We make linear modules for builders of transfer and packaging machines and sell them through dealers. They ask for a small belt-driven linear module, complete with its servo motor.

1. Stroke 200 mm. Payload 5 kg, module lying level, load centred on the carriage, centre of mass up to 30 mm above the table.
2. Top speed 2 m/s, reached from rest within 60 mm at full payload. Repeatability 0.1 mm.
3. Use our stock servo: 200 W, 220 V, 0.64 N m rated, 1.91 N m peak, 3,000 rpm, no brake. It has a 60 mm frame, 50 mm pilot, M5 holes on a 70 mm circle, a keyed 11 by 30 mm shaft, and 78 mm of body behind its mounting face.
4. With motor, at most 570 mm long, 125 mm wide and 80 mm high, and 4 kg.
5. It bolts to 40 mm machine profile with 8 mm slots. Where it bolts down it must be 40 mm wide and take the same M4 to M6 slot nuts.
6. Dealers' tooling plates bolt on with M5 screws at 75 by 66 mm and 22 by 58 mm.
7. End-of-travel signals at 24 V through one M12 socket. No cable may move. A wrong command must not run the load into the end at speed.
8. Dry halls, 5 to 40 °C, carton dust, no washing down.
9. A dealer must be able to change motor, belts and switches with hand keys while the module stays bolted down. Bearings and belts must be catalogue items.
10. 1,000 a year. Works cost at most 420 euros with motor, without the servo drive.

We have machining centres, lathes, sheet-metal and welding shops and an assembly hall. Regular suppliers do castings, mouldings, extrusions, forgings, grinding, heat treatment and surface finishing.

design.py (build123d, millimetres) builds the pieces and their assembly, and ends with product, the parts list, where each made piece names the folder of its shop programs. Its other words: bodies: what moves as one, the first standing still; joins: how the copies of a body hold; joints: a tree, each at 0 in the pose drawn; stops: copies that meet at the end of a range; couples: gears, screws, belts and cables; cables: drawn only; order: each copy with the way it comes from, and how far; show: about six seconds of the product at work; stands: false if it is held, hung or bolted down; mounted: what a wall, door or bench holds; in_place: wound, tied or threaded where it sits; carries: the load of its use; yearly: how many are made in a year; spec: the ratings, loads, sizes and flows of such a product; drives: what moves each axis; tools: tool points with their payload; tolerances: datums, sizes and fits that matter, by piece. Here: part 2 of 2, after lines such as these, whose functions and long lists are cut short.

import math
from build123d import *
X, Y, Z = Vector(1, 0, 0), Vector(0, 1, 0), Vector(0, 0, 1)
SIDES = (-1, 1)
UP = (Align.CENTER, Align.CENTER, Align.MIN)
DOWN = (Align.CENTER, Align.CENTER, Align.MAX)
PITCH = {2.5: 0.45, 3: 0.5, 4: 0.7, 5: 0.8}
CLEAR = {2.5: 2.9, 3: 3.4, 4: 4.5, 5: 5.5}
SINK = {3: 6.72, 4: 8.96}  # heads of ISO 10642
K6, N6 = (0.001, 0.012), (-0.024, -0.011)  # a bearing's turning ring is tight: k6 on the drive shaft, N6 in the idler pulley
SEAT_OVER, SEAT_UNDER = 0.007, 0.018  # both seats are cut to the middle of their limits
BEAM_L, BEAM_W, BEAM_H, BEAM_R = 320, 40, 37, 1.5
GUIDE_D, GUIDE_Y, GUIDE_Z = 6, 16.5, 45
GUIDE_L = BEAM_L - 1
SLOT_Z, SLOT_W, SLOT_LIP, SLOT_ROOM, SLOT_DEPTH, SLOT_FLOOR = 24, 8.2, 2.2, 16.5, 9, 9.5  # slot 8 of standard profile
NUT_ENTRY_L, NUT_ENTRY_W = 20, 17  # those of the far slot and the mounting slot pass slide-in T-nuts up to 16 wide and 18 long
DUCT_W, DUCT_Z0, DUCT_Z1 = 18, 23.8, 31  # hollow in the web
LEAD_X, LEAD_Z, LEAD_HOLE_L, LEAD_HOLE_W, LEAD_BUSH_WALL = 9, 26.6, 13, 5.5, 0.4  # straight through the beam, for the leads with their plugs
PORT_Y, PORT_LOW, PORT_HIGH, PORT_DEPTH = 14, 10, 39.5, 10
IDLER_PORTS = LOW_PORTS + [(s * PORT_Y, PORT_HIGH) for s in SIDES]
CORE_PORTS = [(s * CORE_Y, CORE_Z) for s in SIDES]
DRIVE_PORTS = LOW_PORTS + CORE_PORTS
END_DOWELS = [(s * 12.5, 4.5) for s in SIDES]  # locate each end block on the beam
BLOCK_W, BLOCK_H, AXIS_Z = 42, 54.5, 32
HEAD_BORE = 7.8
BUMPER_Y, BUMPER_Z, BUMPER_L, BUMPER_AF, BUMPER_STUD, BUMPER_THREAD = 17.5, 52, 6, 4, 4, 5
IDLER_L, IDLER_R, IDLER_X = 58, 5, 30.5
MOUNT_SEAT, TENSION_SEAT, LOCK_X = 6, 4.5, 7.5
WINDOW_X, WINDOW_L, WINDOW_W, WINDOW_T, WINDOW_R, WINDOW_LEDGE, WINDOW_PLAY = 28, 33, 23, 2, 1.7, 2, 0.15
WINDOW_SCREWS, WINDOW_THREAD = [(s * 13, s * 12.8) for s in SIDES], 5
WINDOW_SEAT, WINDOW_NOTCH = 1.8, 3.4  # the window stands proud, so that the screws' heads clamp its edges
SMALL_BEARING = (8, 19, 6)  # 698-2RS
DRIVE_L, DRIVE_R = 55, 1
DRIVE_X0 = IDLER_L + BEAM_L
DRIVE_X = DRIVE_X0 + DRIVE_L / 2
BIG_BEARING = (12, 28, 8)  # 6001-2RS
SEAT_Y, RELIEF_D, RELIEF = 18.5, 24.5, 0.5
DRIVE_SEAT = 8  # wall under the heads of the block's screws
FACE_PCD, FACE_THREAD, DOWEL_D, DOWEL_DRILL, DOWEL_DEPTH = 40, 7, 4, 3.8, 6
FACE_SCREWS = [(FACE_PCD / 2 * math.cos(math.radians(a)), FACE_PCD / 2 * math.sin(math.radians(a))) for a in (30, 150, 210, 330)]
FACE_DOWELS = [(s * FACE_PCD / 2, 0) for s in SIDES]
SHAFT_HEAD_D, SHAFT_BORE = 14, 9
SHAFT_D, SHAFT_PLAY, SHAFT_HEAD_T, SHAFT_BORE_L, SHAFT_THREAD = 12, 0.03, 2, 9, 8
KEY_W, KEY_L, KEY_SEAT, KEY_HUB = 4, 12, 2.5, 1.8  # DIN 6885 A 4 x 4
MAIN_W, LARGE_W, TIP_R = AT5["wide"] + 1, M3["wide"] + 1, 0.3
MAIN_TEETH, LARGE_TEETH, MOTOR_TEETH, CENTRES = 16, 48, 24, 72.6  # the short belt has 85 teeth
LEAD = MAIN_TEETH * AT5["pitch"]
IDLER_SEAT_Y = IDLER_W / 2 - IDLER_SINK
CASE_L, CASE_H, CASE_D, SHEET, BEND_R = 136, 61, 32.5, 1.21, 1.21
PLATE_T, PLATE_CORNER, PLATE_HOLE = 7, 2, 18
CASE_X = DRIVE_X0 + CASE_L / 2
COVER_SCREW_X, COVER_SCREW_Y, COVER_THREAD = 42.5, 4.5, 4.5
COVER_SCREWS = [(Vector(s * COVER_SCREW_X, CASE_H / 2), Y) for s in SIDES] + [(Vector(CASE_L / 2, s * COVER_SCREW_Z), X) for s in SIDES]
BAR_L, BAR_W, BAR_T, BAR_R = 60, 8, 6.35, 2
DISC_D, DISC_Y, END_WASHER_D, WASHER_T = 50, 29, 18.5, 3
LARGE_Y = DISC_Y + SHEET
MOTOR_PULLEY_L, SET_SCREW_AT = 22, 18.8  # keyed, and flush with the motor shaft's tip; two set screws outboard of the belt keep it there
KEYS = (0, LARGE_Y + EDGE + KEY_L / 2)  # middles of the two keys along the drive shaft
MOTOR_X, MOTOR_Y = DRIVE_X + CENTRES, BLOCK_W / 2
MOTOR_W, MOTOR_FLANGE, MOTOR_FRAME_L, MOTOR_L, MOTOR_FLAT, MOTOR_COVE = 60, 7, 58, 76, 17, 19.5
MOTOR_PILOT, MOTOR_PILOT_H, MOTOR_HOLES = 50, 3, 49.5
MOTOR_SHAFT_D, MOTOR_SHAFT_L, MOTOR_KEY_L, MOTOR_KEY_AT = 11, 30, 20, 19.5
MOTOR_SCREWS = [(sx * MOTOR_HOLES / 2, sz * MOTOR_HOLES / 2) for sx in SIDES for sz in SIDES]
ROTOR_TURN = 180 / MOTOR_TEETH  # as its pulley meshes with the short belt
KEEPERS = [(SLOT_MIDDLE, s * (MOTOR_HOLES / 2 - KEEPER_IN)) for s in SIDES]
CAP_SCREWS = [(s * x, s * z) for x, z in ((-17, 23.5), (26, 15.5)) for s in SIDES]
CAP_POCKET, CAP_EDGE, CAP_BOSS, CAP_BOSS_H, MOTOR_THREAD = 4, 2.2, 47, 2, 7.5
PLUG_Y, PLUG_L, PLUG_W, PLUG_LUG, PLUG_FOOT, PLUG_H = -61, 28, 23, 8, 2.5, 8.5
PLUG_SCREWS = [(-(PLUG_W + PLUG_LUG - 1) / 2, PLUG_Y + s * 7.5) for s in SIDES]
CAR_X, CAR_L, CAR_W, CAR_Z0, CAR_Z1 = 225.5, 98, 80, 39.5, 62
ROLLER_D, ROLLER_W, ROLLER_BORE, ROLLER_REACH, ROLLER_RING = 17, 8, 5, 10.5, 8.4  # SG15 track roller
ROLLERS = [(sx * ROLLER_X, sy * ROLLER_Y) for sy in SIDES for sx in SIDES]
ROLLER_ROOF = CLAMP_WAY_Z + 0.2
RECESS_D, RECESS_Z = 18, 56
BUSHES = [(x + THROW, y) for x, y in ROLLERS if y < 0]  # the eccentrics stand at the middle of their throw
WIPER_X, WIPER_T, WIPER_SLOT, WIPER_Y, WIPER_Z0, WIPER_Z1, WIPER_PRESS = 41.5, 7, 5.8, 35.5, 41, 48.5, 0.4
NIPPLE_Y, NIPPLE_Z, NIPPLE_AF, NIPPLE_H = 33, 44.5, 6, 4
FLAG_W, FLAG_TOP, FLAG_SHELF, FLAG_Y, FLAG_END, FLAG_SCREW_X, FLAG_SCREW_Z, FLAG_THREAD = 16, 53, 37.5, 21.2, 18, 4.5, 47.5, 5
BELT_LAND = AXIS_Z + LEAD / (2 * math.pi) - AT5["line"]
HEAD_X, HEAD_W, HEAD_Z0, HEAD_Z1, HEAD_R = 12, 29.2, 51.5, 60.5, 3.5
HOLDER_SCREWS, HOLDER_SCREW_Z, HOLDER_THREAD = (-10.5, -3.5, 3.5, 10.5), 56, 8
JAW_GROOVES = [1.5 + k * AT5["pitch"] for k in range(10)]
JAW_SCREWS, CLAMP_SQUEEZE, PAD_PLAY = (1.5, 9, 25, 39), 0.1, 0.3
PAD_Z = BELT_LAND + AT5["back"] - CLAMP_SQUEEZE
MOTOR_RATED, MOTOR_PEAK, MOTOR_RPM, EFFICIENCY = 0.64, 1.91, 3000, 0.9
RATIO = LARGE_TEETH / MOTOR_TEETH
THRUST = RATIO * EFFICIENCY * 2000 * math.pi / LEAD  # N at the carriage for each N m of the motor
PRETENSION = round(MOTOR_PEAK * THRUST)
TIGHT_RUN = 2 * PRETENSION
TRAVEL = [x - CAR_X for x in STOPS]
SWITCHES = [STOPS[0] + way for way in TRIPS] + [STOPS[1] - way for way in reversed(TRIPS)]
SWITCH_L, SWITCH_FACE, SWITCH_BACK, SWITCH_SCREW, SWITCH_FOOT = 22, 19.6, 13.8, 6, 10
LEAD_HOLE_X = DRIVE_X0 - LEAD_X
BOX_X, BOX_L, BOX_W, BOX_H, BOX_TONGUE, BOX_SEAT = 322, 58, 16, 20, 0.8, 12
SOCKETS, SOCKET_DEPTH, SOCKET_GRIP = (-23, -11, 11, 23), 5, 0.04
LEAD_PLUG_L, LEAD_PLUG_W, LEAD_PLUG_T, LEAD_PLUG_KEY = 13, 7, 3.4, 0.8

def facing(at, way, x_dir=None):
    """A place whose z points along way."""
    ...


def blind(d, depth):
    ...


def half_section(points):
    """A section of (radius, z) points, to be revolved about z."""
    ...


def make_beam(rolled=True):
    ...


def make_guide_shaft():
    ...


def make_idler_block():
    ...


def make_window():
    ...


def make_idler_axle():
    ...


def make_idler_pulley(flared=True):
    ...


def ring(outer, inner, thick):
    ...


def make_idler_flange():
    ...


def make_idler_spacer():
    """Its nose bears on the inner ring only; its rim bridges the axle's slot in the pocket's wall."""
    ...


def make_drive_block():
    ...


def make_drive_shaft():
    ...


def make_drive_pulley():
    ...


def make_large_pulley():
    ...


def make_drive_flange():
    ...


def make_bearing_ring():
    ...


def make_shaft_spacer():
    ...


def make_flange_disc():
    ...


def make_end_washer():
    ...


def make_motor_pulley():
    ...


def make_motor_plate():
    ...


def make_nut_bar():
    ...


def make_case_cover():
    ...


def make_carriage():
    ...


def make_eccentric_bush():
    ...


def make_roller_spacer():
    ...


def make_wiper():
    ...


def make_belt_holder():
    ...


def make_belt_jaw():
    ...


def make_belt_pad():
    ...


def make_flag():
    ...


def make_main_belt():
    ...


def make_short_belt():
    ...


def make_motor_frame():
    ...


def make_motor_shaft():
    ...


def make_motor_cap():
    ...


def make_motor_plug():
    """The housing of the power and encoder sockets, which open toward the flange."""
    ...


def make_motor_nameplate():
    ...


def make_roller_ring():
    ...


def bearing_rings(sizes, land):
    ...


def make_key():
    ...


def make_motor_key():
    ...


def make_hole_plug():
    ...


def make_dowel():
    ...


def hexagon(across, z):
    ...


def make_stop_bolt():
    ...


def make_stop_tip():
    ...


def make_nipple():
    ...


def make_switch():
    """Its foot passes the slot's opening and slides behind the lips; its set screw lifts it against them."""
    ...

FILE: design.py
def make_lead_bush():
    with BuildPart() as bush:
        with BuildSketch():
            SlotOverall(LEAD_HOLE_L + 0.05, LEAD_HOLE_W + 0.05)
            SlotOverall(LEAD_HOLE_L - 2 * LEAD_BUSH_WALL, LEAD_HOLE_W - 2 * LEAD_BUSH_WALL, mode=Mode.SUBTRACT)
        extrude(amount=BEAM_W / 2 - SLOT_DEPTH - DUCT_W / 2)
    return bush.part


def lead_plug_section(less=0):
    """A rib on one side keys it."""
    with BuildSketch() as section:
        Rectangle(LEAD_PLUG_T - less, LEAD_PLUG_W - less)
        with Locations((LEAD_PLUG_T / 2, 0)):
            Rectangle(2 * LEAD_PLUG_KEY - less, 2 * LEAD_PLUG_KEY - less)
    return section.sketch


def make_lead_plug():
    with BuildPart() as plug:
        extrude(lead_plug_section(), LEAD_PLUG_L)
    return plug.part


def make_socket_box():
    """Joins the plugs of the four switch leads to one M12 socket; its tongue lies in the slot."""
    socket = lead_plug_section(SOCKET_GRIP)
    with BuildPart() as box:
        Box(BOX_L, BOX_H, BOX_W, align=UP)
        fillet(box.edges().filter_by(Axis.X).group_by(Axis.Z)[-1], 2)
        Box(BOX_L, SLOT_W - 0.3, BOX_TONGUE, align=DOWN)
        with Locations(facing((-BOX_L / 2, 0, BOX_W / 2), -X)):
            Cylinder(6, 10, align=UP)
        with Locations(facing((-BOX_L / 2 - 10, 0, BOX_W / 2), -X)):
            blind(9, 8)
        with Locations((0, 0, BOX_W)):
            CounterBoreHole(CLEAR[4] / 2, HEAD_BORE / 2, BOX_W - BOX_SEAT)
        with BuildSketch(Plane.XY.offset(BOX_W)):
            with Locations(*[(x, 0) for x in SOCKETS]):
                add(socket)
        extrude(amount=-SOCKET_DEPTH, mode=Mode.SUBTRACT)
    return box.part


def make_slot_nut():
    with BuildPart() as nut:
        Box(14, 15, 4, align=DOWN)
        chamfer(nut.edges().filter_by(Axis.X).group_by(Axis.Z)[0], 1.5)
        Box(14, SLOT_W - 0.3, 1.2, align=UP)
        Hole(4 / 2)
    return nut.part


def screw(size, length, head, key, socket):
    """head: (radius, z) points from the shank out and up to the top face."""
    tip, top = 0.12 * size, head[-1][1]
    with BuildPart() as piece:
        revolve(half_section([(0, -length), (size / 2 - tip, -length), (size / 2, tip - length), *head, (0, top)]), Axis.Z)
        extrude(hexagon(key, top), -socket, mode=Mode.SUBTRACT)
    return piece.part


def cap_screw(size, length):
    across, key = {3: (5.5, 2.5), 4: (7, 3)}[size]
    return screw(size, length, [(size / 2, 0), (across / 2, 0), (across / 2, 0.9 * size), (across / 2 - 0.1 * size, size)], key, 0.55 * size)


def button_screw(size, length):
    across, high, key = {2.5: (4.7, 1.4, 1.5), 5: (9.5, 2.75, 3)}[size]
    head = [(size / 2, 0), (across / 2, 0), (across / 2, 0.15 * high), (0.43 * across, 0.5 * high), (0.33 * across, 0.82 * high), (0.21 * across, high)]
    return screw(size, length, head, key, 0.6 * high)


def pan_screw(length):
    """M2.5, with a cross recess."""
    with BuildPart() as piece:
        Cylinder(2.5, 2.1, align=UP)
        fillet(piece.edges().sort_by(Axis.Z)[-1], 1.2)
        with Locations((0, 0, 2.1)):
            Box(2.6, 0.6, 1.2, align=DOWN, mode=Mode.SUBTRACT)
            Box(0.6, 2.6, 1.2, align=DOWN, mode=Mode.SUBTRACT)
        Cylinder(2.5 / 2, length, align=DOWN)
    return piece.part


def countersunk_screw(size, length):
    return screw(size, length, [(size / 2, (size - SINK[size]) / 2), (SINK[size] / 2, 0)], {3: 2, 4: 2.5}[size], 0.45 * size)


def set_screw(size, length):
    return screw(size, length, [(size / 2, 0)], size / 2, 0.39 * length)


if __name__ == "__main__":
    small_inner, small_outer = bearing_rings(SMALL_BEARING, 11.5)
    big_inner, big_outer = bearing_rings(BIG_BEARING, 17.1)
    guide_shaft, idler_flange, idler_spacer, drive_flange = make_guide_shaft(), make_idler_flange(), make_idler_spacer(), make_drive_flange()
    flange_disc, nut_bar, key, dowel = make_flange_disc(), make_nut_bar(), make_key(), make_dowel()
    bush, roller_spacer, wiper, holder, jaw = make_eccentric_bush(), make_roller_spacer(), make_wiper(), make_belt_holder(), make_belt_jaw()
    roller_ring, roller_hub = make_roller_ring(), ring(ROLLER_RING, ROLLER_BORE, ROLLER_W)
    stop_bolt, stop_tip, nipple, switch, lead_bush = make_stop_bolt(), make_stop_tip(), make_nipple(), make_switch(), make_lead_bush()
    pad, hole_plug, lead_plug = make_belt_pad(), make_hole_plug(), make_lead_plug()
    m2_5x5, m2_5x6, m5x20 = button_screw(2.5, 5), button_screw(2.5, 6), button_screw(5, 20)
    pan_m2_5x8, pan_m2_5x20 = pan_screw(8), pan_screw(20)
    m3x16, m4x10, m4x16, m4x30, m4x60 = [cap_screw(*sizes) for sizes in ((3, 16), (4, 10), (4, 16), (4, 30), (4, 60))]
    sunk_m3x12, grub_m3x5, grub_m3x8, grub_m3x4 = countersunk_screw(3, 12), set_screw(3, 5), set_screw(3, 8), set_screw(3, 4)

    idler = facing((IDLER_X, 0, AXIS_Z), Y)
    drive = facing((DRIVE_X, 0, AXIS_Z), Y)
    in_mesh = Rot(0, 0, -90)
    shaft = drive * in_mesh
    motor = Pos(MOTOR_X, MOTOR_Y, AXIS_Z)
    rotor = facing((MOTOR_X, MOTOR_Y, AXIS_Z), Y)
    motor_shaft = rotor * Rot(0, 0, ROTOR_TURN)
    motor_pulley = motor_shaft * Pos(0, 0, MOTOR_SHAFT_L - MOTOR_PULLEY_L)
    plate = drive * Pos(0, 0, MOTOR_Y)
    cover = facing((CASE_X, MOTOR_Y + CASE_D, AXIS_Z), -Y)
    car = Pos(CAR_X, 0, 0)
    both_ways = [Location(), Rot(180, 0, 0)]
    clamps = [car * Rot(0, 0, a) * Pos(-CAR_L / 2, 0, 0) for a in (0, 180)]
    bumpers = [facing((x, s * BUMPER_Y, BUMPER_Z), way) for x, way in ((IDLER_L, X), (DRIVE_X0, -X)) for s in SIDES]
    switches = [facing((x, 0, SLOT_Z), -Y) for x in SWITCHES]
    socket_box = facing((BOX_X, BEAM_W / 2, SLOT_Z), Y)
    bars = [plate * Pos(CENTRES, 0, PLATE_T) * Rot(0, 0, a) * Pos(0, MOTOR_HOLES / 2, 0) for a in (180, 0)]
    big_seats = [Pos(0, 0, -SEAT_Y), Pos(0, 0, SEAT_Y - BIG_BEARING[2])]
    small_seats = [turn * Pos(0, 0, IDLER_SEAT_Y - SMALL_BEARING[2]) for turn in both_ways]
    roller_seat = GUIDE_Z - ROLLER_W / 2

    assembly = Compound(children=[
        Pos(IDLER_L, 0, 0) * make_beam(),  # Beam-1
        *[facing((IDLER_L + (BEAM_L - GUIDE_L) / 2, s * GUIDE_Y, GUIDE_Z), X) * guide_shaft for s in SIDES],  # Guide shaft
        *[place * switch for place in switches],  # Switch
        *[place * Pos(SWITCH_SCREW, 0, BEAM_W / 2 - SLOT_DEPTH + 8) * grub_m3x8 for place in switches],  # Switch screw
        *[facing((LEAD_HOLE_X, s * DUCT_W / 2, LEAD_Z), s * Y) * lead_bush for s in SIDES],  # Lead bush
        socket_box * make_socket_box(),  # Socket box-1
        *[socket_box * Pos(x, 0, BOX_W - SOCKET_DEPTH) * lead_plug for x in SOCKETS],  # Lead plug
        socket_box * Pos(0, 0, -SLOT_LIP) * make_slot_nut(),  # Slot nut-1
        socket_box * Pos(0, 0, BOX_SEAT) * cap_screw(4, 20),  # Box screw-1
        Location() * make_idler_block(),  # Idler block-1
        *[facing((MOUNT_SEAT, y, z), -X) * m4x60 for y, z in IDLER_PORTS],  # Idler block screw
        *[facing((TENSION_SEAT, s * PORT_Y, AXIS_Z), -X) * m4x30 for s in SIDES],  # Tension screw
        *[facing((LOCK_X, s * (PORT_Y + 2 + 5), AXIS_Z), s * Y) * grub_m3x5 for s in SIDES],  # Lock screw
        Pos(WINDOW_X, 0, BLOCK_H - WINDOW_SEAT) * make_window(),  # Window-1
        *[Pos(WINDOW_X + x, y, BLOCK_H - WINDOW_SEAT + WINDOW_T) * m2_5x6 for x, y in WINDOW_SCREWS],  # Window screw
        idler * make_idler_axle(),  # Idler axle-1
        idler * in_mesh * make_idler_pulley(),  # Idler pulley-1
        *[idler * turn * Pos(0, 0, MAIN_W / 2) * idler_flange for turn in both_ways],  # Idler flange
        *[idler * seat * small_inner for seat in small_seats],  # Idler bearing inner
        *[idler * seat * small_outer for seat in small_seats],  # Idler bearing outer
        *[idler * turn * Pos(0, 0, IDLER_SEAT_Y) * idler_spacer for turn in both_ways],  # Idler spacer
        *[place * stop_bolt for place in bumpers],  # Stop bolt
        *[place * stop_tip for place in bumpers],  # Stop tip
        Pos(DRIVE_X0, 0, 0) * make_drive_block(),  # Drive block-1
        *[facing((DRIVE_X0 + DRIVE_SEAT, y, z), X) * m4x16 for y, z in DRIVE_PORTS],  # Drive block screw
        *[facing((DRIVE_X0 + DRIVE_L, y, z), X) * hole_plug for y, z in CORE_PORTS],  # Hole plug
        shaft * make_drive_shaft(),  # Drive shaft-1
        *[shaft * seat * big_inner for seat in big_seats],  # Drive bearing inner
        *[shaft * seat * big_outer for seat in big_seats],  # Drive bearing outer
        *[shaft * Pos(0, 0, z) * key for z in KEYS],  # Key
        shaft * Pos(0, 0, -MAIN_W / 2) * make_drive_pulley(),  # Drive pulley-1
        *[shaft * turn * Pos(0, 0, MAIN_W / 2) * drive_flange for turn in both_ways[::-1]],  # Drive flange
        drive * Pos(0, 0, SEAT_Y) * make_bearing_ring(),  # Bearing ring-1
        shaft * Pos(0, 0, SEAT_Y) * make_shaft_spacer(),  # Shaft spacer-1
        *[shaft * Pos(0, 0, z) * flange_disc for z in (DISC_Y, LARGE_Y + LARGE_W)],  # Flange disc
        shaft * Pos(0, 0, LARGE_Y) * make_large_pulley(),  # Large pulley-1
        shaft * Pos(0, 0, LARGE_Y + LARGE_W + SHEET) * make_end_washer(),  # End washer-1
        shaft * Pos(0, 0, LARGE_Y + LARGE_W + SHEET + WASHER_T) * countersunk_screw(4, 12),  # End screw-1
        idler * make_main_belt(),  # Main belt-1
        drive * Pos(0, 0, LARGE_Y + LARGE_W / 2) * make_short_belt(),  # Short belt-1
        plate * make_motor_plate(),  # Motor plate-1
        *[plate * Pos(x, y, -DOWEL_DEPTH) * dowel for x, y in FACE_DOWELS],  # Dowel
        *[facing((x - DOWEL_DEPTH, y, z), X) * dowel for x in (IDLER_L, DRIVE_X0) for y, z in END_DOWELS],  # Dowel
        *[plate * Pos(x, y, PLATE_T) * sunk_m3x12 for x, y in FACE_SCREWS],  # Plate screw
        motor * make_motor_frame(),  # Motor frame-1
        motor_shaft * make_motor_shaft(),  # Motor shaft-1
        motor_shaft * Pos(0, 0, MOTOR_KEY_AT) * make_motor_key(),  # Motor key-1
        motor * make_motor_cap(),  # Motor cap-1
        motor * make_motor_plug(),  # Motor plug housing-1
        motor * make_motor_nameplate(),  # Motor nameplate-1
        *[motor * facing((x, CAP_POCKET - MOTOR_L, z), -Y) * pan_m2_5x20 for x, z in CAP_SCREWS],  # Cap screw
        *[motor * Pos(x, y, MOTOR_W / 2 + PLUG_FOOT) * pan_m2_5x8 for x, y in PLUG_SCREWS],  # Housing screw
        motor_pulley * make_motor_pulley(),  # Motor pulley-1
        motor_pulley * facing((MOTOR_SHAFT_D / 2 - KEY_SEAT + KEY_W + 4, 0, SET_SCREW_AT), X) * grub_m3x4,  # Pulley screw-1
        motor_pulley * facing((0, MOTOR_SHAFT_D / 2 + 4, SET_SCREW_AT), Y) * grub_m3x4,  # Pulley screw-2
        *[place * nut_bar for place in bars],  # Nut bar
        *[plate * Pos(x, y, PLATE_T + BAR_T) * m4x10 for x, y in KEEPERS],  # Keeper screw
        *[motor * facing((x, -MOTOR_FLANGE, z), -Y) * m5x20 for x, z in MOTOR_SCREWS],  # Motor screw
        cover * make_case_cover(),  # Case cover-1
        *[cover * facing(at + Z * (CASE_D - COVER_SCREW_Y), way) * m2_5x5 for at, way in COVER_SCREWS],  # Cover screw
        car * make_carriage(),  # Carriage-1
        *[car * Pos(x, y, RECESS_Z) * bush for x, y in BUSHES],  # Eccentric bush
        *[car * facing((x, y, ROLLER_ROOF), -Z) * roller_spacer for x, y in ROLLERS],  # Roller spacer
        *[car * Pos(x, y, roller_seat) * roller_hub for x, y in ROLLERS],  # Roller bearing inner
        *[car * Pos(x, y, GUIDE_Z) * roller_ring for x, y in ROLLERS],  # Roller bearing outer
        *[car * facing((x, y, roller_seat), -Z) * m5x20 for x, y in ROLLERS],  # Roller screw
        *[car * facing((sx * WIPER_X, sy * GUIDE_Y, GUIDE_Z), sy * X, sy * Y) * wiper for sy in SIDES for sx in SIDES],  # Wiper
        *[car * facing((sx * CAR_L / 2, sy * NIPPLE_Y, NIPPLE_Z), sx * X) * nipple for sx in SIDES for sy in SIDES],  # Nipple
        car * make_flag(),  # Flag-1
        *[car * facing((s * FLAG_SCREW_X, -CAR_W / 2 - SHEET, FLAG_SCREW_Z), -Y) * m2_5x5 for s in SIDES],  # Flag screw
        *[place * holder for place in clamps],  # Belt holder
        *[place * jaw for place in clamps],  # Belt jaw
        *[place * pad for place in clamps],  # Belt pad
        *[place * facing((HEAD_X, y, HOLDER_SCREW_Z), -X) * m3x16 for place in clamps for y in HOLDER_SCREWS],  # Holder screw
        *[place * Pos(x, 0, PAD_Z + SHEET + 4) * grub_m3x4 for place in clamps for x in JAW_SCREWS],  # Jaw screw
    ])


def copies(name, *numbers):
    """copies("Pin", 3): Pin-1 to Pin-3; copies("Pin", 2, 4): Pin-2 to Pin-4."""
    first, last = numbers if len(numbers) == 2 else (1, numbers[0])
    return [f"{name}-{k}" for k in range(first, last + 1)]


def made(name, material, finish, **more):
    return {name: {"folder": name.lower().replace(" ", "_"), "material": material, "finish": finish, **more}}


def put(names, way, travel):
    return {"put": [names] if isinstance(names, str) else names, "from": list(way), "travel": travel}


def thread(male, size, start, end):
    return {"male": male, "d": size, "pitch": PITCH[size], "from": start, "to": end}


def plug_thread(x, y):
    return thread(False, 2.5, [x, y, MOTOR_W / 2], [x, y, MOTOR_W / 2 - MOTOR_THREAD])


def lead(k):
    """From switch k along the slot's floor, behind the later switches, through the beam, and in a spare loop to its plug."""
    floor, layer, lane = LEAD_WAYS[k]
    start, last, socket = SWITCHES[k] + SWITCH_L / 2, SWITCHES[-1] + SWITCH_L / 2, BOX_X + SOCKETS[-1 - k]
    x, y, z, top = LEAD_HOLE_X + (lane - 1) * LEAD_PITCH, LEAD_Y - (lane - 0.5) * LEAD_PITCH, LEAD_Z + layer * LEAD_PITCH / 2, LOOP_Y + lane * LEAD_PITCH
    plug = BEAM_W / 2 + BOX_W - SOCKET_DEPTH + LEAD_PLUG_L
    points = [((start, LEAD_Y, SLOT_Z), X), *[((at, *floor), X) for at in (start + 22, last + 1) if floor],
              ((x - BEND, y, z), X), ((x, y + BEND, z), Y), ((x, top - BEND, z), Y), ((x - BEND, top, z), -X),
              ((socket + BEND, top, z), -X), ((socket, plug, SLOT_Z), -Y)]
    return {"d": LEAD_D, "finish": "black rubber", "through": [["frame", list(at), list(way)] for at, way in points]}


ALLOY, PROFILE, TURNING_STEEL, CLEAR_ANODISED = "aluminium 6061-T6", "aluminium 6063-T6", "free-cutting steel 11SMnPb30", "aluminium"
SERVO = "AC servo motor 200 W 220 V, 60 mm frame, keyed 11 mm shaft, 0.64 N m, 3000 rpm, 17-bit encoder"
STOP = "stop bolt M2.5 with urethane tip"
TRACK_ROLLER = "track roller bearing SG15 5 x 17 x 8, for a 6 mm shaft"
MOTOR_PARTS = ["Motor frame-1", "Motor shaft-1", "Motor cap-1", "Motor plug housing-1", "Motor nameplate-1"]
LEAD_D, LEAD_PITCH, LEAD_Y, BEND, LOOP_Y = 2, 2.1, -15.7, 6.5, 51
# Each lead's place (y, z) behind the switches, and its layer and lane in the hole through the beam
LEAD_WAYS = [((-12.4, 26.7), -1, 0), ((-12.6, 28.7), 1, 0), ((-12.4, 21.3), -1, 1), (None, 1, 1)]
KEY_WAY = Vector(math.cos(math.radians(ROTOR_TURN)), 0, -math.sin(math.radians(ROTOR_TURN)))
ON_SHAFT_SEAT = [0, (SHAFT_D + SEAT_OVER) / 2, BIG_BEARING[2] / 2 - SEAT_Y]
ON_IDLER_SEATS = [[0, (SMALL_BEARING[1] - SEAT_UNDER) / 2, s * (IDLER_SEAT_Y - SMALL_BEARING[2] / 2)] for s in SIDES]

product = {
    "name": "Belt-driven linear module with servo motor",
    "yearly": 1000,
    "pieces": {
        **made("Beam", PROFILE, CLEAR_ANODISED, set=True),
        **made("Idler block", ALLOY, CLEAR_ANODISED),
        **made("Window", "acrylic", "#3c3e40 plastic"),
        **made("Idler axle", TURNING_STEEL, "blackened steel"),
        **made("Idler pulley", ALLOY, CLEAR_ANODISED, set=True),
        **made("Idler flange", ALLOY, CLEAR_ANODISED),
        **made("Idler spacer", ALLOY, CLEAR_ANODISED),
        **made("Drive block", ALLOY, CLEAR_ANODISED),
        **made("Drive shaft", "steel C45", "steel"),
        **made("Drive pulley", ALLOY, CLEAR_ANODISED),
        **made("Drive flange", ALLOY, CLEAR_ANODISED),
        **made("Bearing ring", ALLOY, CLEAR_ANODISED),
        **made("Shaft spacer", ALLOY, CLEAR_ANODISED),
        **made("Flange disc", "aluminium 5052-H32", CLEAR_ANODISED),
        **made("Large pulley", ALLOY, CLEAR_ANODISED),
        **made("End washer", TURNING_STEEL, "zinc steel"),
        **made("Motor pulley", ALLOY, CLEAR_ANODISED),
        **made("Motor plate", ALLOY, CLEAR_ANODISED),
        **made("Nut bar", "mild steel S235", "zinc steel"),
        **made("Case cover", "aluminium 5052-H32", CLEAR_ANODISED),
        **made("Carriage", PROFILE, CLEAR_ANODISED),
        **made("Eccentric bush", "stainless steel 303", "stainless steel"),
        **made("Roller spacer", "steel C45", "blackened steel"),
        **made("Wiper", "felt", "felt"),
        **made("Flag", "stainless steel 430", "stainless steel"),
        **made("Belt holder", PROFILE, CLEAR_ANODISED),
        **made("Belt jaw", ALLOY, CLEAR_ANODISED),
        **made("Belt pad", "stainless steel 430", "stainless steel"),
        "Motor frame": {"bought": SERVO, "finish": "aluminium", "grams": 600,
                        "threads": [plug_thread(*PLUG_SCREWS[1]),
                                    *[thread(False, 2.5, [x, -MOTOR_FRAME_L, z], [x, MOTOR_THREAD - MOTOR_FRAME_L, z]) for x, z in CAP_SCREWS]]},
        "Motor shaft": {"bought": SERVO, "finish": "steel", "grams": 210},
        "Motor cap": {"bought": SERVO, "finish": "#2b2c2e plastic", "grams": 80, "threads": [plug_thread(*PLUG_SCREWS[0])]},
        "Motor plug housing": {"bought": SERVO, "finish": "#2b2c2e plastic", "grams": 12},
        "Motor nameplate": {"bought": SERVO, "finish": "aluminium", "grams": 1},
        "Cap screw": {"bought": "ISO7045 M2.5x20", "finish": "zinc steel"},
        "Housing screw": {"bought": "ISO7045 M2.5x8", "finish": "zinc steel"},
        "Guide shaft": {"bought": f"precision shaft {GUIDE_D} h6 x {GUIDE_L}, hardened, ground and chromed", "material": "hardened shaft steel", "finish": "chrome", "grams": 71},
        "Main belt": {"bought": "timing belt AT5, 16 wide, polyurethane with steel cords, 830 long", "material": "rubber", "finish": "black rubber", "grams": 45},
        "Short belt": {"bought": "timing belt 255-3M-15", "material": "rubber", "finish": "black rubber", "grams": 10},
        "Drive bearing inner": {"bought": "BEARING 6001"},
        "Drive bearing outer": {"bought": "BEARING 6001"},
        "Idler bearing inner": {"bought": "BEARING 698"},
        "Idler bearing outer": {"bought": "BEARING 698"},
        "Roller bearing inner": {"bought": TRACK_ROLLER, "material": "bearing steel 100Cr6", "finish": "steel", "grams": 2},
        "Roller bearing outer": {"bought": TRACK_ROLLER, "material": "bearing steel 100Cr6", "finish": "steel", "grams": 7},
        "Key": {"bought": "parallel key DIN 6885 A 4 x 4 x 12", "material": "steel C45", "finish": "steel", "grams": 1.4},
        "Motor key": {"bought": "parallel key DIN 6885 A 4 x 4 x 20", "material": "steel C45", "finish": "steel", "grams": 2.4},
        "Hole plug": {"bought": "push-in hole plug for a 7.8 mm hole", "material": "LDPE", "finish": "light grey plastic", "grams": 0.3},
        "Stop bolt": {"bought": STOP, "material": "steel", "finish": "#b9b53c paint", "grams": 0.7, "threads": [thread(True, 2.5, [0, 0, 0], [0, 0, -BUMPER_STUD])]},
        "Stop tip": {"bought": STOP, "material": "rubber", "finish": "black rubber", "grams": 0.1},
        "Nipple": {"bought": "funnel oil nipple M4", "material": "brass", "finish": "brass", "grams": 1.3, "threads": [thread(True, 4, [0, 0, 0], [0, 0, -4])]},
        "Switch": {"bought": "inductive slot switch 24 V PNP, 3 mm range, with lead", "finish": "light grey plastic", "grams": 6,
                   "threads": [thread(False, 3, [SWITCH_SCREW, 0, SWITCH_BACK], [SWITCH_SCREW, 0, SWITCH_FACE])]},
        "Lead bush": {"bought": "push-in oval cable grommet for a 13 x 5.5 mm hole", "material": "rubber", "finish": "light grey plastic", "grams": 0.1},
        "Socket box": {"bought": "sensor junction box 24 V, four keyed three-pin ports, M12 eight-pin socket", "finish": "black plastic", "grams": 28},
        "Lead plug": {"bought": "keyed three-pin sensor plug with friction lock, 24 V 1 A", "finish": "black plastic", "grams": 0.5},
        "Slot nut": {"bought": "T-slot nut M4 for slot 8", "material": "steel", "finish": "zinc steel", "grams": 6, "threads": [thread(False, 4, [0, 0, -4], [0, 0, 1.2])]},
        "Dowel": {"bought": "ISO2338 4x12"},
        "Idler block screw": {"bought": "ISO4762 M4x60", "finish": "stainless steel"},
        "Tension screw": {"bought": "ISO4762 M4x30", "finish": "stainless steel"},
        "Drive block screw": {"bought": "ISO4762 M4x16"},
        "Box screw": {"bought": "ISO4762 M4x20"},
        "Motor screw": {"bought": "ISO7380 M5x20", "finish": "stainless steel"},
        "Holder screw": {"bought": "ISO4762 M3x16", "finish": "stainless steel"},
        "Jaw screw": {"bought": "ISO4026 M3x4", "finish": "stainless steel"},
        "Keeper screw": {"bought": "ISO4762 M4x10"},
        "Roller screw": {"bought": "ISO7380 M5x20"},
        "Window screw": {"bought": "ISO7380 M2.5x6", "finish": "blackened steel"},
        "Cover screw": {"bought": "ISO7380 M2.5x5", "finish": "stainless steel"},
        "Flag screw": {"bought": "ISO7380 M2.5x5", "finish": "blackened steel"},
        "Plate screw": {"bought": "ISO10642 M3x12"},
        "End screw": {"bought": "ISO10642 M4x12"},
        "Lock screw": {"bought": "ISO4026 M3x5", "finish": "blackened steel"},
        "Switch screw": {"bought": "ISO4026 M3x8", "finish": "blackened steel"},
        "Pulley screw": {"bought": "ISO4026 M3x4"},
    },
    "bodies": {
        "frame": [],
        "carriage": ["Carriage-1", "Flag-1", *copies("Flag screw", 2), *copies("Eccentric bush", 2), *copies("Roller spacer", 4),
                     *copies("Roller bearing inner", 4), *copies("Roller screw", 4), *copies("Wiper", 4), *copies("Nipple", 4),
                     *copies("Belt holder", 2), *copies("Belt jaw", 2), *copies("Belt pad", 2), *copies("Holder screw", 8), *copies("Jaw screw", 8)],
        "drive shaft": ["Drive shaft-1", "Drive pulley-1", "Shaft spacer-1", "Large pulley-1", "End washer-1", "End screw-1", *copies("Key", 2),
                        *copies("Drive bearing inner", 2), *copies("Drive flange", 2), *copies("Flange disc", 2)],
        "idler": ["Idler pulley-1", *copies("Idler flange", 2), *copies("Idler bearing outer", 2)],
        "rotor": ["Motor shaft-1", "Motor key-1", "Motor pulley-1", *copies("Pulley screw", 2)],
        **{f"roller {k}": [f"Roller bearing outer-{k}"] for k in range(1, 5)},
    },
    # The drive block, end, pulley, roller, holder and jaw screws and the stop bolts also take medium threadlocker, and the outer rings of the
    # idler's bearings retaining compound; neither is listed as a join
    "joins": [
        *[[name, "Beam-1", "stake"] for name in copies("Guide shaft", 2)],
        *[[name, "Beam-1", "press"] for name in copies("Lead bush", 2)],
        *[[name, "Idler pulley-1", "stake"] for name in copies("Idler flange", 2)],
        *[[name, "Idler pulley-1", "press"] for name in copies("Idler bearing outer", 2)],
        *[[name, "Drive shaft-1", "press"] for name in copies("Drive bearing inner", 2)],
        *[[name, "Drive block-1", "press"] for name in copies("Dowel", 2) + copies("Dowel", 5, 6) + copies("Hole plug", 2)],
        *[[name, "Idler block-1", "press"] for name in copies("Dowel", 3, 4)],
        *[[name, "Socket box-1", "press"] for name in copies("Lead plug", 4)],
        *[[f"Stop tip-{k}", f"Stop bolt-{k}", "glue"] for k in range(1, 5)],
    ],
    # The idler's axle, the motor in its slots, the eccentrics and the switches are set once and clamped; they stand as set
    "joints": [
        {"name": "travel", "type": "slide", "on": "frame", "moves": "carriage", "at": [CAR_X, 0, GUIDE_Z], "axis": [1, 0, 0], "range": TRAVEL},
        {"name": "drive shaft", "type": "hinge", "on": "frame", "moves": "drive shaft", "at": [DRIVE_X, 0, AXIS_Z], "axis": [0, 1, 0]},
        {"name": "idler", "type": "hinge", "on": "frame", "moves": "idler", "at": [IDLER_X, 0, AXIS_Z], "axis": [0, 1, 0]},
        {"name": "rotor", "type": "hinge", "on": "frame", "moves": "rotor", "at": [MOTOR_X, MOTOR_Y, AXIS_Z], "axis": [0, 1, 0]},
        *[{"name": f"roller {k}", "type": "hinge", "on": "carriage", "moves": f"roller {k}", "at": [CAR_X + x, y, GUIDE_Z], "axis": [0, 0, 1]}
          for k, (x, y) in enumerate(ROLLERS, 1)],
    ],
    "stops": [{"joint": "travel", "at": TRAVEL[0], "between": ["Carriage-1", "Stop tip-1"]},
              {"joint": "travel", "at": TRAVEL[1], "between": ["Carriage-1", "Stop tip-3"]}],
    "couples": [
        {"follows": "drive shaft", "drive": "travel", "ratio": 360 / LEAD, "between": ["Drive pulley-1", "Belt jaw-2"], "belt": "Main belt-1"},
        {"follows": "idler", "drive": "drive shaft", "ratio": 1, "between": ["Idler pulley-1", "Drive pulley-1"], "belt": "Main belt-1"},
        {"follows": "rotor", "drive": "drive shaft", "ratio": RATIO, "between": ["Motor pulley-1", "Large pulley-1"], "belt": "Short belt-1"},
        *[{"follows": f"roller {k}", "drive": "travel", "between": [f"Roller bearing outer-{k}", f"Guide shaft-{1 + (y > 0)}"], "friction": True}
          for k, (x, y) in enumerate(ROLLERS, 1)],
    ],
    "drives": [{"joint": "travel", "by": ["Motor frame-1", "Motor shaft-1"], "rated": round(MOTOR_RATED * THRUST), "peak": round(MOTOR_PEAK * THRUST),
                "speed": MOTOR_RPM / 60 / RATIO * LEAD, "brake": False}],
    "tools": [{"on": "Carriage-1", "at": [CAR_X, 0, CAR_Z1], "payload_kg": 5}],
    # Supply, from the control cabinet:
    #   220 V single phase, over a 6 A breaker, to a 200 W servo drive, which gives the motor 1.5 A, and 4.5 A at peak, at the power socket
    #   in its plug housing. The fourth pin there earths the motor's frame; no other piece carries mains.
    #   5 V 0.15 A from that drive to the encoder, at the second socket. The motor has no brake, so the beam is to lie level.
    #   24 V 0.1 A, fused at 1 A, to the M12 socket (pins 1 and 3); the four switches, normally closed, return on pins 2, 4, 5 and 6 to the drive's inputs.
    # Stopping:
    #   The inner switches trip 58 mm ahead of the stops. Once the flag has passed one on its way out, the drive brakes at 1.55 N m, which takes
    #   46 to 51 mm from top speed with the full payload, and allows only 250 mm/s toward that stop, which its two tips can take (0.2 J).
    #   The outer switches, 200 mm of stroke apart, bar the last 5 mm. The axis is homed on the third switch.
    #   The stop button makes the drive brake at 1.55 N m into its resistor, and a safety relay drops the contactor ahead of it 0.2 s later.
    #   If the mains fail, the drive's dynamic brake shorts the windings.
    "cables": [lead(k) for k in range(len(SWITCHES))],
    "order": [
        {"put": ["Beam-1"]},
        put("Guide shaft-1", -Y, 10), put("Guide shaft-2", Y, 10),
        put("Lead bush-1", -Y, 15), put("Lead bush-2", Y, 15),
        {"group": "carriage", "steps": [
            {"put": ["Carriage-1"]},
            put(copies("Eccentric bush", 2), Z, 15), put(copies("Wiper", 4), -Z, 15), put(copies("Roller spacer", 4), -Z, 15),
            *[put([f"Roller bearing inner-{k}", f"Roller bearing outer-{k}"], -Z, 15) for k in range(1, 5)],
            put(copies("Roller screw", 4), -Z, 30), put(copies("Nipple", 2), -X, 10), put(copies("Nipple", 3, 4), X, 10),
            put("Flag-1", -Y, 30), put(copies("Flag screw", 2), -Y, 10)]},
        put("@carriage", -X, 230),
        {"group": "drive block", "steps": [
            {"put": ["Drive block-1"]},
            put(["Stop bolt-3", "Stop tip-3"], -X, 10), put(["Stop bolt-4", "Stop tip-4"], -X, 10), put(copies("Dowel", 2), Y, 15), put(copies("Dowel", 5, 6), -X, 15)]},
        put("@drive block", X, 20), put(copies("Drive block screw", 4), X, 70), put(copies("Hole plug", 2), X, 10),
        {"group": "drive shaft", "steps": [
            {"put": ["Drive shaft-1"]},
            put(["Drive bearing inner-1", "Drive bearing outer-1"], Y, 70), put("Drive flange-1", Y, 65), put("Key-1", Z, 10),
            put("Drive pulley-1", Y, 60), put("Drive flange-2", Y, 45), put(["Drive bearing inner-2", "Drive bearing outer-2"], Y, 45)]},
        put("@drive shaft", Y, 50),
        {"group": "motor plate", "steps": [{"put": ["Motor plate-1"]}, put(copies("Nut bar", 2), Y, 10), put(copies("Keeper screw", 2), Y, 15)]},
        put("Bearing ring-1", Y, 35), put("@motor plate", Y, 35), put(copies("Plate screw", 4), Y, 20),
        {"group": "idler pulley", "steps": [
            {"put": ["Idler pulley-1"]},
            put("Idler flange-1", Y, 5), put("Idler flange-2", -Y, 5),
            put(["Idler bearing inner-1", "Idler bearing outer-1"], Y, 10), put(["Idler bearing inner-2", "Idler bearing outer-2"], -Y, 10),
            put("Idler axle-1", Y, 35), put("Idler spacer-1", Y, 14), put("Idler spacer-2", -Y, 14)]},
        {"group": "idler end", "steps": [
            {"put": ["Idler block-1"]},
            put("@idler pulley", X, 50), put(copies("Tension screw", 2), -X, 40),
            put(["Stop bolt-1", "Stop tip-1"], X, 10), put(["Stop bolt-2", "Stop tip-2"], X, 10), put(copies("Dowel", 3, 4), X, 15)]},
        put("@idler end", -X, 20), put(copies("Idler block screw", 4), -X, 70),
        # Each end of the belt is passed through its holder, laid in the jaw and clamped before the holder goes into the carriage;
        *[step for k, way in ((1, X), (2, -X)) for step in (
            {"group": f"belt clamp {k}", "steps": [
                {"put": [f"Belt holder-{k}"]}, put(f"Belt jaw-{k}", way, 50), put(f"Belt pad-{k}", way, 50), put(copies("Jaw screw", 4 * k - 3, 4 * k), Z, 15)]},
            {"put": [f"@belt clamp {k}"], "path": [list(-50 * way), [0, 0, 30]]}, put(copies("Holder screw", 4 * k - 3, 4 * k), -way, 30))],
        {"put": ["Main belt-1"], "in_place": "threaded"},
        put("Lock screw-1", -Y, 10), put("Lock screw-2", Y, 10),
        put("Window-1", Z, 10), put(copies("Window screw", 2), Z, 10),
        put("Shaft spacer-1", Y, 35), put("Flange disc-1", Y, 25),
        put("Key-2", Z, 10), put("Large pulley-1", Y, 25),

        {"group": "motor", "steps": [
            {"put": MOTOR_PARTS}, put(copies("Cap screw", 4), -Y, 30), put(copies("Housing screw", 2), Z, 15),
            put("Motor key-1", KEY_WAY, 10), put("Motor pulley-1", Y, 30), put("Pulley screw-1", KEY_WAY, 10), put("Pulley screw-2", Y.cross(KEY_WAY), 10)]},
        put("@motor", -Y, 35), put(copies("Motor screw", 4), -Y, 95),
        # The short belt goes on with the motor slid toward the beam, and the motor is then pushed back and clamped
        put("Short belt-1", Y, 25), put("Flange disc-2", Y, 10), put("End washer-1", Y, 10), put("End screw-1", Y, 20),
        put("Case cover-1", Y, 40), put(copies("Cover screw", 2), Z, 10), put(copies("Cover screw", 3, 4), X, 10),
        *[{"put": [f"Switch-{k}"], "path": [[DRIVE_X0 - SWITCH_L / 2 - 1 - x, 0, 0], [0, -15, 0]]} for k, x in enumerate(SWITCHES, 1)],
        put(copies("Switch screw", 4), -Y, 15),
        {"put": ["Slot nut-1"], "path": [[DRIVE_X0 - NUT_ENTRY_L / 2 - BOX_X, 0, 0], [0, 15, 0]]},
        put("Socket box-1", Y, 20), put("Box screw-1", Y, 25), put(copies("Lead plug", 4), Y, 15),
    ],
    "show": [{"move": {"travel": TRAVEL[0] + 10}, "seconds": 1.2}, {"move": {"travel": TRAVEL[1] - 10}, "seconds": 1.6},
             {"move": {"travel": -50}, "seconds": 1.2}, {"move": {"travel": 50}, "seconds": 1}, {"move": {"travel": 0}, "seconds": 1}],
    "carries": [{"on": ["Carriage-1"], "newtons": 50}],
    "stands": False,
    "mounted": ["Beam-1"],
    "tolerances": {
        "Drive shaft": {"datums": [[0, (SHAFT_D + SHAFT_HEAD_D) / 4, -SEAT_Y], ON_SHAFT_SEAT],
                        "features": [{"at": ON_SHAFT_SEAT, "size": [round(limit - SEAT_OVER, 3) for limit in K6]}]},
        "Idler pulley": {"features": [{"at": at, "size": [round(limit + SEAT_UNDER, 3) for limit in N6]} for at in ON_IDLER_SEATS]},
    },
    "spec": {"grams": 3400, "size": [DRIVE_X0 + CASE_L, 111, 70], "volts": 220, "watts": 200,
             "loads": [{"on": "Belt jaw-1", "newtons": TIGHT_RUN, "way": [-1, 0, 0], "at": [CAR_X - CAR_L / 2 + JAW_GROOVES[2], 0, BELT_LAND]},
                       {"on": "Idler axle-1", "newtons": PRETENSION + TIGHT_RUN, "way": [1, 0, 0], "at": [IDLER_X, 0, AXIS_Z]},
                       {"on": "Drive pulley-1", "newtons": PRETENSION + TIGHT_RUN, "way": [-1, 0, 0], "at": [DRIVE_X, 0, AXIS_Z]}]},
}
